**96-well cell culture plate with a water moat and lid**

**Who needs it and why**
- Cell biology labs grow cells for days in 96-well plates. The 36 outer wells dry out first, so many labs leave them empty.
- We want a clear, single-use plate with water round the wells, so that all 96 can be used.

**Use**
- Several days at 37 °C in a humid CO2 incubator; storage from 4 °C.
- Cells are viewed and read through the well floors. Nothing may touch those floors from below.
- Supplied sterile, to an assurance level of one in a million.

**Targets**
- After 4 days, outer wells have lost at most 5% more of their volume than centre wells.
- At least 6 mL of water in all, refilled no more than every 3 days.
- On a shelf 3° out of level, water remains along all four sides.
- Filled with a 1 mL pipette tip, up to 4 mm across at the rim.
- Each well holds at least 350 µL.
- Lid: passes gas, keeps condensate over its own well, fits one way only, lifts off with under 0.3 N.
- Stacks five high, filled.
- Robot grip on the open plate: 26 N, pads 20 mm wide, centred up to 9 mm above the bench. The lid leaves the lowest 5 mm free.
- Empty mass with lid: 70 g at most.

**Must fit (ANSI/SLAS 1 to 4)**
- Footprint 127.76 x 85.48 mm, ±0.25 near the corners and ±0.5 between them; corners R3.2.
- Height without lid 14.35 mm, ±0.25.
- Flange 2.41 ±0.38 mm high, at least 1.27 mm wide.
- Wells at 9 mm pitch; A1 centred 14.38 and 11.24 mm from the edges.
- Well floors 3.07 ±0.15 mm above the bench, as our customers' readers are set.

**Volume and cost**
- 1,000,000 a year.
- Factory cost €0.80 at most, packed and sterile.

# The design

**What the standards leave free**

The footprint, the well grid and both heights are fixed. From well floor to rim is 14.35 - 3.07 = 11.28 mm. The outer well centres span 99 x 63 mm, so the moat has to fit between them and the flange. My freedom lies in the well walls, the moat's division and the lid.

Three loads matter:
- A 26 N robot grip on the open plate.
- A stack. A filled plate weighs about 59 + 6 + 34 = 99 g, so four on top press with 3.9 N. I size for 5 N.
- Water standing for days against thin plastic, which must not leak.

**One piece for wells, moat and floor**

A separate moat frame round a plain well block would need a watertight joint about 360 mm long. A film floor welded under open wells would need 96 tight joints. Either adds a process and a leak test, and €0.80 has no room for that. So one floor, 1.2 mm thick, closes both wells and moat.

The material is clear medical polystyrene. Polycarbonate is tougher and also clear, but it costs roughly twice as much, and nothing here gets hotter than 37 °C.

**Tubes instead of a solid block**

A solid block with 96 bores would be 12.7 - 6.7 = 6 mm thick between diagonal neighbours. That cools slowly and sinks. It would also add about 77 x 23 mm² x 11.3 mm = 20 cm³, or 21 g, and break the 70 g limit.

Each well is therefore a tube. Its bore is 6.7 mm at the floor and 6.9 mm at the mouth, which gives 410 µL. The tube wall is 0.9 mm at the root and 0.6 mm at the rim. At 9 mm pitch, neighbouring tubes stand 0.5 mm apart at the floor.

Webs, 1 mm thick at the floor, close those gaps. The outer ones form the moat's inner side and keep the 77 pockets between the wells dry. The webs stop 1.5 mm below the rims, so a drop on one rim finds no web to cross by.

**Keeping water on all four sides**

The moat's floor is about 2,160 mm², so 6 mL stands 2.8 mm deep. In an undivided ring, a 3° slope along the length lowers the level at the high end by 60.65 x tan 3° = 3.2 mm. That end runs dry.

Four dividers make four separate reservoirs. I could put them at the corners, but the long-side reservoirs would still run the full length and dry out in the same way. They would also be only 3.8 mm wide at the floor beside the tubes, and 4.4 mm at the top, which is tight for a 4 mm tip.

With a divider in the middle of each side, every reservoir is L-shaped and has an arm at one end of the plate. That arm is 6.9 mm wide beside the tubes at the floor, so the tip goes in there. From the middle of the water to the far end of a reservoir is now about 44 mm, which costs 2.3 mm at 3°. In the two reservoirs beside row A, where 1.5 mL stands 2.7 mm deep, that leaves about 0.4 mm.

Each divider runs at full height straight in between two wells. A plain rib there would leave narrow slots beside the tubes, where water could climb to the rims. I fill this throat and blend it into both tubes at R0.2.

**An outer wall that takes the grip**

The outer wall measures 123.9 x 81.6 mm at its foot. That leaves a flange 1.9 mm wide.

With the pads at 9 mm, the lever to the floor's mid-thickness is 6.5 mm. Spread over 30 mm of length, 26 x 6.5 = 169 N·mm on 30 x 1.2² / 6 = 7.2 mm³ gives 23 MPa in the floor. The wall's root, at 1.3 mm, sees about 18 MPa. Polystyrene breaks at about 40 MPa. A wall of 0.6 mm throughout would see 86 MPa at its root. So the wall tapers, mostly on the inside, from 1.3 mm to a 0.6 mm rim.

**A lid that breathes**

A lid lying flat on the rims would hinder gas exchange, and a latch would need more force and a second hand. This lid is held by its weight alone, 0.19 N.

Its skirt has 0.39 mm of play a side. Eight ribs under the top rest on the outer wall's rim and hold the ceiling 1 mm above it. Air enters through a slot of about 400 x 0.39 = 156 mm², crosses the moat and takes up water before it reaches the wells. Beyond a 3 mm flat, the ribs ramp up at 15°, so a light push slides home a lid set down askew.

Under the ceiling, a ring 0.5 mm high surrounds each well's place and clears the rim by 0.5 mm. Condensate gathers inside it.

Plate and lid both have two cut corners beside row H, with 8.5 mm legs on the plate's wall. Turned round, the lid lands on the square corners and sits high.

**Stacking without touching the windows**

The flange is hollow below, and the floor's underside is 1.87 mm above the bench. A ridge 1 mm high on the lid locates the next plate with 0.25 mm of play a side.

The foot rim overlaps the lid's flat shoulder by only about 0.3 mm, and sideways play can use up most of that. Fourteen small ribs inside the foot rim reach 0.8 mm further in. They meet the ridge and keep a bearing on the shoulder.

**Moulding a million a year**

Both pieces are injection moulded. At an assumed 20 s a shot, a million shots take 5,600 hours, so one cavity for each piece is enough. Both tools pull straight, with no slides. This asks for:
- Draft: 1° in general, 0.5° in the bores, 2.5° inside the moat wall and 3.5° in the throats.
- A floor thicker than the tube walls, to feed 96 thin tubes.
- Well and pocket pins in the moving half. Ejectors push on the floors of pockets and moat, away from the windows.
- A gate on the long side by row A, in a recess 0.4 mm deep, so that its 0.3 mm stub stays inside the footprint. A pad 1.3 mm thick behind it leads the melt to the floor.

Shrinkage of about 0.5% is 0.64 mm over the length, more than the tolerance, so the tool is cut oversize.

**Bought items and assembly**

The product has no bought parts. The peel pack and gamma irradiation are bought in; steam at 121 °C would soften polystyrene.

1. Mould both pieces, trim the gates, remove static and dust.
2. Inspect by camera; leak-test samples.
3. Lower the lid with the cut corners matched.
4. Pack, seal and irradiate.

**Check against the brief**

- Outer-well evaporation and the 3-day refill: to be tested.
- 6 mL of water: met, at 2.8 mm depth.
- 3° shelf: just after filling with 6 mL, about 0.4 mm of water is left at the shallowest place, and evaporation takes from that. Whether the layer stays whole until the refill is to be tested; if not, the fill must rise, and each further 1 mL in all adds about 0.45 mm.
- 1 mL tip: met in the end arms.
- Well volume: met, 410 µL.
- Lid: force met, 0.19 N; one way only, met. Gas exchange and condensate: to be tested.
- Stack of five: met. The rest ribs bear on about 2.1 mm², so 5 N gives 2.4 MPa, or twice that if only four ribs touch, against about 40 MPa at break.
- Clear, untouched floors: met, 1.87 mm above the bench, or above the flat top of the lid below in a stack.
- Grip: 23 MPa nominal. The root corners, at R0.2, raise it, and 40 MPa leaves them a factor of only 1.7. Theirs is to be worked out, then tested; if it is higher, the radii must grow. The lid ends 7.85 mm above the bench: met.
- Mass: met, 59 g.
- 4 to 37 °C: met; polystyrene softens only near 100 °C.
- Footprint, height, flange (2.5 mm high, 1.5 mm wide at the gate's recess), well grid and floor height: met as drawn; to be measured on first mouldings.
- Sterility: to be tested on packed plates.
- Cell attachment: open. Cells that must attach need treated polystyrene, and no step above treats it; the buyer has yet to say whether theirs must. If so, a plasma treatment of the wells must be added before step 3.
- Cost: not costed. Two mouldings, no joints, one cheap resin and straight-pull tools serve it, but the sum against €0.80 is due before release.

Trade-offs, and what they leave open:
- Carried 10° off level along its length, the plate gathers water roughly 10 mm deep at the side dividers, about level with the web tops. It must be carried flat; if the buyer's labs can't promise that, the webs must be higher.
- V-shaped notches remain between the outer tubes, where water may creep up to the tops of the webs. If tests show it reaching the pockets, the notches must be filled.
- The two rims beside each divider are joined, so a drop can cross. Unless a test rules that out, the dividers must end below the rims.
- The throats are the thickest places, an estimated 2.5 mm, and may sink slightly.
- The feet of tubes and webs have no radius, which raises stress in a brittle plastic. The grip test must show whether they need one.
- A finger pressing the lid's middle with an estimated 3 to 5 N bends the rings onto the rims, so the condensate test must include it.

design.py (build123d, millimetres) builds the pieces and their assembly, and ends with product, the parts list, where each made piece names the folder of its shop programs. Its other words: bodies: what moves as one, the first standing still; joints: a tree, each at 0 in the pose drawn; after: joints that move first; loose: taken away before the rest moves; stops: copies that meet at the end of a range; order: each copy with the way it comes from, and how far; show: about six seconds of the product at work; carries: the load of its use; yearly: how many are made in a year; spec: the ratings, loads, sizes and flows of such a product; turn: leaves its place by turning; fills: oil, gas, sand, potting or vacuum in a vessel, not drawn.

FILE: design.py
from math import radians, sqrt, tan

from build123d import *


DRAFT = 1
SLOPE = tan(radians(DRAFT))
BLEND_R = 0.2

# Flange: SBS plate, the ANSI/SLAS 1 footprint with the short flange of ANSI/SLAS 3
LENGTH, WIDTH = 127.76, 85.48
CORNER_R = 3.2
FLANGE_H = 2.5
PARTING_Z = 2.1  # the flange's widest line
FOOT_T = 0.9  # foot rim round the hollow underside
SHELF_Z, RAMP = 1.6, 45  # underside of the flange, and its slope up to the floor
FOOT_RIB_T, FOOT_RIB_REACH = 0.7, 0.8  # stacking ribs inside the foot rim, their section
END_RIBS, SIDE_RIBS = (-27, 0, 27), (-45, -27, 27, 45)  # their places
RECESS_W, RECESS, RECESS_FLANK = 18, 0.4, 15  # in the flange beside row A: it keeps the gate's stub inside the footprint
GATE_W, GATE_H, GATE_STUB = 10, 0.9, 0.3
GATE_Y = WIDTH / 2 - RECESS

# Outer wall: SBS top, the ANSI/SLAS 2 height; plan at its foot
HEIGHT = 14.35
WALL_L, WALL_W = 123.9, 81.6
WALL_R = 1.8
WALL_T, MOAT_DRAFT = 1.3, 2.5  # a root that bears a firm grip, thinning on the inside to a rim of 0.6
CUT = 8.5  # the two keyed corners beside row H

# Wells: wells 96, ANSI/SLAS 4; bore, tube and web are sized at the floor
COLUMNS, ROWS, PITCH = 12, 8, 9
SPAN_X, SPAN_Y = (COLUMNS - 1) * PITCH, (ROWS - 1) * PITCH
FLOOR_Z, FLOOR_T = 3.07, 1.2
DEPTH = HEIGHT - FLOOR_Z
BORE_D, MOUTH_D, TUBE_D = 6.7, 6.9, 8.5
WEB_T = 1  # webs between the wells, and dividers of the moat
WEB_DROP = 1.5  # the webs end this far below the rims
WEB_H = DEPTH - WEB_DROP
THROAT_L, THROAT_DRAFT = 2.8, 3.5  # the length over which a divider merges with its two tubes
MARK_R, MARK_H, MARK_OFF = 1.5, 0.15, 7.5  # pointer on the moat's floor beside A1

# Lid: SBS lid
LID_T, SKIRT_T, LEAD_IN = 1.2, 1.4, 0.5
LID_PLAY = 0.3  # a side, over the wall's foot
SKIRT_DROP = 6.5  # below the wall's rim
VENT = 1  # from the wall's rim to the ceiling
CEILING = SKIRT_DROP + VENT
LID_H = CEILING + LID_T
LID_Z = HEIGHT - SKIRT_DROP  # the skirt's edge when seated
LID_W = WALL_W + 2 * (LID_PLAY + SKIRT_T)
RING_D, RING_T, RING_H, RING_DRAFT = 8.3, 0.7, 0.5, 10  # condensation rings
REST_T, REST_FLAT, REST_RAMP = 0.7, 3, 15  # rest ribs: their flat from the skirt, then a ramp up to the ceiling
RIDGE_T, RIDGE_H, RIDGE_PLAY = 1, 1, 0.25  # stacking ridge

LID_ASIDE, LIFT = 200, 20
LID_BACK = LID_H + RIDGE_H
MOAT_LITRES = 4 * 0.0017
PLATE_N, LID_N = 0.46, 0.19  # weights, the plate's with its moat filled


def wall_outline(grow=0):
    """The plan of the outer wall's foot, grown by so much a side."""
    with BuildSketch(mode=Mode.PRIVATE) as plan:
        Rectangle(WALL_L + 2 * grow, WALL_W + 2 * grow)
        chamfer(plan.vertices().group_by(Axis.Y)[0], CUT + grow * (2 - sqrt(2)))
        fillet(plan.vertices(), WALL_R + grow)
    return plan.sketch


def sides(shape):
    """The faces that take draft."""
    return shape.faces().filter_by(Plane.XY, reverse=True)


def make_plate():
    floor, parting = Plane.XY.offset(FLOOR_Z), Plane.XY.offset(PARTING_Z)
    on_base = (Align.CENTER, Align.CENTER, Align.MIN)
    end_divider, side_divider = (WALL_L - SPAN_X - WEB_T) / 2 - WALL_T / 3, (WALL_W - SPAN_Y - WEB_T) / 2 - WALL_T / 3

    # The room inside the outer wall
    with BuildPart() as moat:
        with BuildSketch(floor):
            add(wall_outline(-WALL_T))
        extrude(amount=DEPTH)
        draft(sides(moat), floor, -MOAT_DRAFT)
        fillet(moat.edges().group_by(Axis.Z)[0], BLEND_R)

    # The room inside the foot rim, with the stacking ribs and a pad that leads the melt from the gate to the floor
    with BuildPart() as hollow:
        with BuildSketch():
            RectangleRounded(LENGTH - 2 * FOOT_T, WIDTH - 2 * FOOT_T, CORNER_R - FOOT_T)
            with GridLocations(LENGTH - 2 * FOOT_T, 0, 2, 1), Locations([(0, y) for y in END_RIBS]):
                Rectangle(2 * FOOT_RIB_REACH, FOOT_RIB_T, mode=Mode.SUBTRACT)
            with GridLocations(0, WIDTH - 2 * FOOT_T, 1, 2), Locations([(x, 0) for x in SIDE_RIBS]):
                Rectangle(FOOT_RIB_T, 2 * FOOT_RIB_REACH, mode=Mode.SUBTRACT)
            with Locations((0, WIDTH / 2 - FOOT_T)):
                Rectangle(RECESS_W, 2 * FOOT_RIB_REACH, mode=Mode.SUBTRACT)
        extrude(amount=SHELF_Z)
        draft(sides(hollow), Plane.XY, DRAFT)
        with BuildSketch(Plane.XY.offset(SHELF_Z)):
            add(wall_outline(-WALL_T / 2))
        extrude(amount=FLOOR_Z - FLOOR_T - SHELF_Z, taper=RAMP)

    with BuildPart() as bore:
        Cone(BORE_D / 2, MOUTH_D / 2, DEPTH, align=on_base)
        fillet(bore.edges().group_by(Axis.Z)[0], BLEND_R)

    with BuildPart() as plate:
        # Flange, drafted both ways from the parting; hollow, so that the optical floor clears the bench
        with BuildSketch(parting) as footprint:
            Rectangle(LENGTH, WIDTH)
            with Locations((0, (WIDTH - RECESS) / 2)):
                Trapezoid(RECESS_W, RECESS, RECESS_FLANK, rotation=180, mode=Mode.SUBTRACT)
            fillet(footprint.vertices(), CORNER_R)
        extrude(amount=-PARTING_Z)
        draft(sides(plate), parting, -DRAFT)
        extrude(footprint.sketch, amount=FLANGE_H - PARTING_Z, taper=DRAFT)
        levels = plate.edges().group_by(Axis.Z)
        fillet(levels[0] + levels[-1], BLEND_R)
        add(hollow, mode=Mode.SUBTRACT)

        # Outer wall round the moat
        with BuildSketch(Plane.XY.offset(FLANGE_H)):
            add(wall_outline())
        extrude(amount=HEIGHT - FLANGE_H, taper=DRAFT)
        shelf, rim = plate.faces().filter_by(Plane.XY).sort_by(Axis.Z)[-2:]
        fillet(shelf.inner_wires()[0].edges() + rim.edges(), BLEND_R)
        add(moat, mode=Mode.SUBTRACT)

        # What is left of the gate
        with BuildSketch(parting), Locations((0, GATE_Y)):
            Rectangle(GATE_W, 2 * GATE_STUB)
        extrude(amount=-GATE_H)

        with BuildSketch(floor), Locations((-SPAN_X / 2 - MARK_OFF, SPAN_Y / 2)):
            RegularPolygon(MARK_R, 3)
        extrude(amount=MARK_H, taper=DRAFT)

        # Four dividers part the moat into reservoirs; each runs at full height from the wall straight in between two wells
        with BuildSketch(floor):
            with GridLocations(SPAN_X + WEB_T + end_divider, 0, 2, 1):
                Rectangle(end_divider, WEB_T)
            with GridLocations(0, SPAN_Y + WEB_T + side_divider, 1, 2):
                Rectangle(WEB_T, side_divider)
        extrude(amount=DEPTH, taper=DRAFT)

        # Webs join the wells along rows and columns; the outer ones close the moat's inner side
        with BuildSketch(floor), GridLocations(0, PITCH, 1, ROWS):
            Rectangle(SPAN_X, WEB_T)
        extrude(amount=WEB_H, taper=DRAFT)
        with BuildSketch(floor), GridLocations(PITCH, 0, COLUMNS, 1):
            Rectangle(WEB_T, SPAN_Y)
        extrude(amount=WEB_H, taper=DRAFT)

        # Tubes stand above the webs, so that each well has a rim of its own
        with Locations(floor), GridLocations(PITCH, PITCH, COLUMNS, ROWS):
            Cone(TUBE_D / 2, TUBE_D / 2 - DEPTH * SLOPE, DEPTH, align=on_base)

        # Each divider fills the narrow throat between its two tubes and blends into both, which leaves no crevice to wick up
        with BuildSketch(floor):
            with GridLocations(SPAN_X - WEB_T + THROAT_L, 0, 2, 1):
                Rectangle(THROAT_L, PITCH)
            with GridLocations(0, SPAN_Y - WEB_T + THROAT_L, 1, 2):
                Rectangle(PITCH, THROAT_L)
        extrude(amount=DEPTH, taper=THROAT_DRAFT)
        fillet(plate.edges(Select.NEW).filter_by(lambda edge: edge.length > DEPTH), BLEND_R)

        # Flat-bottomed wells
        with Locations(floor), GridLocations(PITCH, PITCH, COLUMNS, ROWS):
            add(bore, mode=Mode.SUBTRACT)
    return plate.part


def make_lid():
    ceiling, top = Plane.XY.offset(CEILING), Plane.XY.offset(LID_H)
    inside_l, inside_w = WALL_L + 2 * LID_PLAY, WALL_W + 2 * LID_PLAY
    ridge_grow = (LENGTH - WALL_L) / 2 - FOOT_T - FOOT_RIB_REACH - RIDGE_PLAY

    with BuildPart() as ring:
        with BuildSketch(Plane.XZ), Locations(((RING_D - RING_T) / 2, CEILING - RING_H / 2)):
            Trapezoid(RING_T, RING_H, 90 - RING_DRAFT, rotation=180)
        revolve(axis=Axis.Z)

    # A ridge with a lead-in locates the foot ribs of the next plate in a stack, or the skirt of another lid
    with BuildPart() as ridge:
        with BuildSketch(top):
            add(wall_outline(ridge_grow))
        extrude(amount=RIDGE_H, taper=DRAFT)
        chamfer(ridge.edges().group_by(Axis.Z)[-1], LEAD_IN)
        with BuildSketch(top.offset(RIDGE_H)):
            add(wall_outline(ridge_grow - RIDGE_T))
        extrude(amount=-RIDGE_H, taper=DRAFT, mode=Mode.SUBTRACT)

    # Eight ribs rest on the wall's rim and hold the vent gap open; their ramps let a lid that is set down askew slide home
    with BuildPart() as rests:
        with BuildSketch(ceiling):
            with GridLocations(inside_l - PITCH, SPAN_Y - PITCH, 2, 2):
                Rectangle(PITCH, REST_T)
            with GridLocations(SPAN_X - PITCH, inside_w - PITCH, 2, 2):
                Rectangle(REST_T, PITCH)
        extrude(amount=-VENT, taper=DRAFT)
        with BuildSketch(ceiling.offset(-VENT)):
            Rectangle(inside_l - 2 * REST_FLAT, inside_w - 2 * REST_FLAT)
        extrude(amount=VENT, taper=90 - REST_RAMP, mode=Mode.SUBTRACT)

    with BuildPart() as lid:
        # Top and skirt, keyed by the two cut corners
        with BuildSketch():
            add(wall_outline(LID_PLAY + SKIRT_T))
        extrude(amount=LID_H, taper=DRAFT)
        fillet(lid.edges().group_by(Axis.Z)[-1], BLEND_R)
        with BuildSketch():
            add(wall_outline(LID_PLAY))
        extrude(amount=CEILING, taper=DRAFT, mode=Mode.SUBTRACT)
        fillet(lid.faces().filter_by(Plane.XY).sort_by(Axis.Z)[1].edges(), BLEND_R)
        chamfer(lid.faces().sort_by(Axis.Z)[0].inner_wires()[0].edges(), LEAD_IN)
        add([ridge, rests])

        # A condensation ring over each well
        with GridLocations(PITCH, PITCH, COLUMNS, ROWS):
            add(ring)
    return lid.part


if __name__ == "__main__":
    assembly = Compound(children=[
        Location((0, 0, 0), (0, 0, -90)) * make_plate(),  # Plate-1
        Location((LID_ASIDE, 0, LID_BACK), (0, 180, -90)) * make_lid(),  # Lid-1
    ])

WALL_GRIP = [-WALL_W / 2, 0, (FLANGE_H + LID_Z) / 2]  # the long side, below the lid's skirt
LID_GRIP = [LID_ASIDE - LID_W / 2, 0, LID_BACK - LID_H / 2]
A1_MOUTH = [SPAN_Y / 2, SPAN_X / 2, HEIGHT]
MOAT_MOUTH = [2 * PITCH, (SPAN_X + TUBE_D + WALL_L) / 4, HEIGHT]

product = {
    "name": "96-well edge-moat cell culture plate with lid",
    "yearly": 1000000,
    "pieces": {
        "Plate": {"folder": "plate", "material": "PS medical", "finish": "clear"},
        "Lid": {"folder": "lid", "material": "PS medical", "finish": "clear"},
    },
    "bodies": {"plate": ["Plate-1"], "lid": ["Lid-1"]},
    # At turn 180 and slide 0 it is seated; the slide lifts it straight off the plate
    "joints": [{"name": "lid", "type": "turn-slide", "on": "plate", "moves": "lid", "at": [LID_ASIDE / 2, 0, (LID_Z + LID_BACK) / 2], "axis": [0, 0, 1], "about": [0, -1, 0],
                "range": {"slide": [0, LIFT], "turn": [0, 180]}, "after": {"lid.turn": 180}, "loose": True}],
    "stops": [{"joint": "lid.slide", "at": 0, "between": ["Lid-1", "Plate-1"]}, {"joint": "lid.turn", "at": 180, "between": ["Lid-1", "Plate-1"]}],
    "order": [{"put": ["Plate-1"]}, {"put": ["Lid-1"], "from": [0, 0, 1], "travel": LIFT}],
    "show": [
        {"move": {"lid.slide": LIFT}, "seconds": 0.5},
        {"move": {"lid.turn": 180}, "seconds": 1},
        {"move": {"lid.slide": 0}, "seconds": 1},
        {"move": {"lid.slide": 0}, "seconds": 1},
        {"move": {"lid.slide": LIFT}, "seconds": 1},
        {"move": {"lid.turn": 0}, "seconds": 1},
        {"move": {"lid.slide": 0}, "seconds": 0.5},
    ],
    "fills": [{"in": "Plate-1", "of": "water", "litres": MOAT_LITRES}],
    # A stack of five filled plates bears on the seated lid, and through it on the plate; here each takes it alone
    "carries": [{"on": ["Plate-1"], "newtons": 5}, {"on": ["Lid-1"], "newtons": 5}],
    "spec": {
        "mates": [["Plate-1", "SBS plate"], ["Plate-1", "wells 96"], ["Plate-1", "SBS top"], ["Lid-1", "SBS lid"]],
        "wetted": ["Plate-1", "Lid-1"], "meets": ["water"], "range_c": [4, 37], "grams": 59,
        "loads": [{"on": "Plate-1", "newtons": 26, "way": [1, 0, 0], "at": [-WALL_W / 2, 3 * PITCH, FLOOR_Z + DEPTH / 2]}],  # a firm grip on the wall, between divider and corner
        "acts": [
            {"act": "lift", "mate": "bench", "from": 0, "to": 30, "grip": "Plate-1", "at": WALL_GRIP, "by": [],
             "curve": [[0, PLATE_N], [30, PLATE_N]], "source": "worked"},
            {"act": "plate lid off", "joint": "lid.slide", "from": 0, "to": LIFT, "grip": "Lid-1", "at": LID_GRIP, "hold": "Plate-1", "by": [["Lid-1", "Plate-1"]],
             "curve": [[0, LID_N], [LIFT, LID_N]], "source": "worked"},
            # In both tip acts the hand grips a pipette, which is no piece; grip and at name where its tip enters
            {"act": "dip a tip to fill a reservoir", "mate": "tip 1000", "from": 0, "to": 9, "grip": "Plate-1", "at": MOAT_MOUTH, "hold": "Plate-1", "by": [],
             "curve": [[0, 0], [9, 0]], "source": "worked"},
            {"act": "dip a tip to fill or empty a well", "mate": "tip 200", "from": 0, "to": 10, "grip": "Plate-1", "at": A1_MOUTH, "hold": "Plate-1", "by": ["the tip leaning on the bore"],
             "curve": [[0, 0], [2, 0.1], [10, 0.1]], "source": "estimated"},
            {"act": "plate lid on", "joint": "lid.slide", "from": LIFT, "to": 0, "grip": "Lid-1", "at": LID_GRIP, "hold": "Plate-1", "by": [["Lid-1", "Plate-1"]],
             "curve": [[LIFT, -LID_N], [0, -LID_N]], "source": "worked"},
            {"act": "plate grip", "mate": "gripper", "from": 0, "to": 0.1, "grip": "Plate-1", "at": WALL_GRIP, "by": ["the gripper's pads"],
             "curve": [[0, 0], [0.1, 10]], "source": "usual value"},
            {"act": "plate in nest", "mate": "SBS nest", "from": 0, "to": 5, "grip": "Plate-1", "at": WALL_GRIP, "by": ["the nest's spring"],
             "curve": [[0, -PLATE_N], [2.5, -PLATE_N], [3.5, 3], [5, 2]], "source": "usual value"},
        ],
    },
}
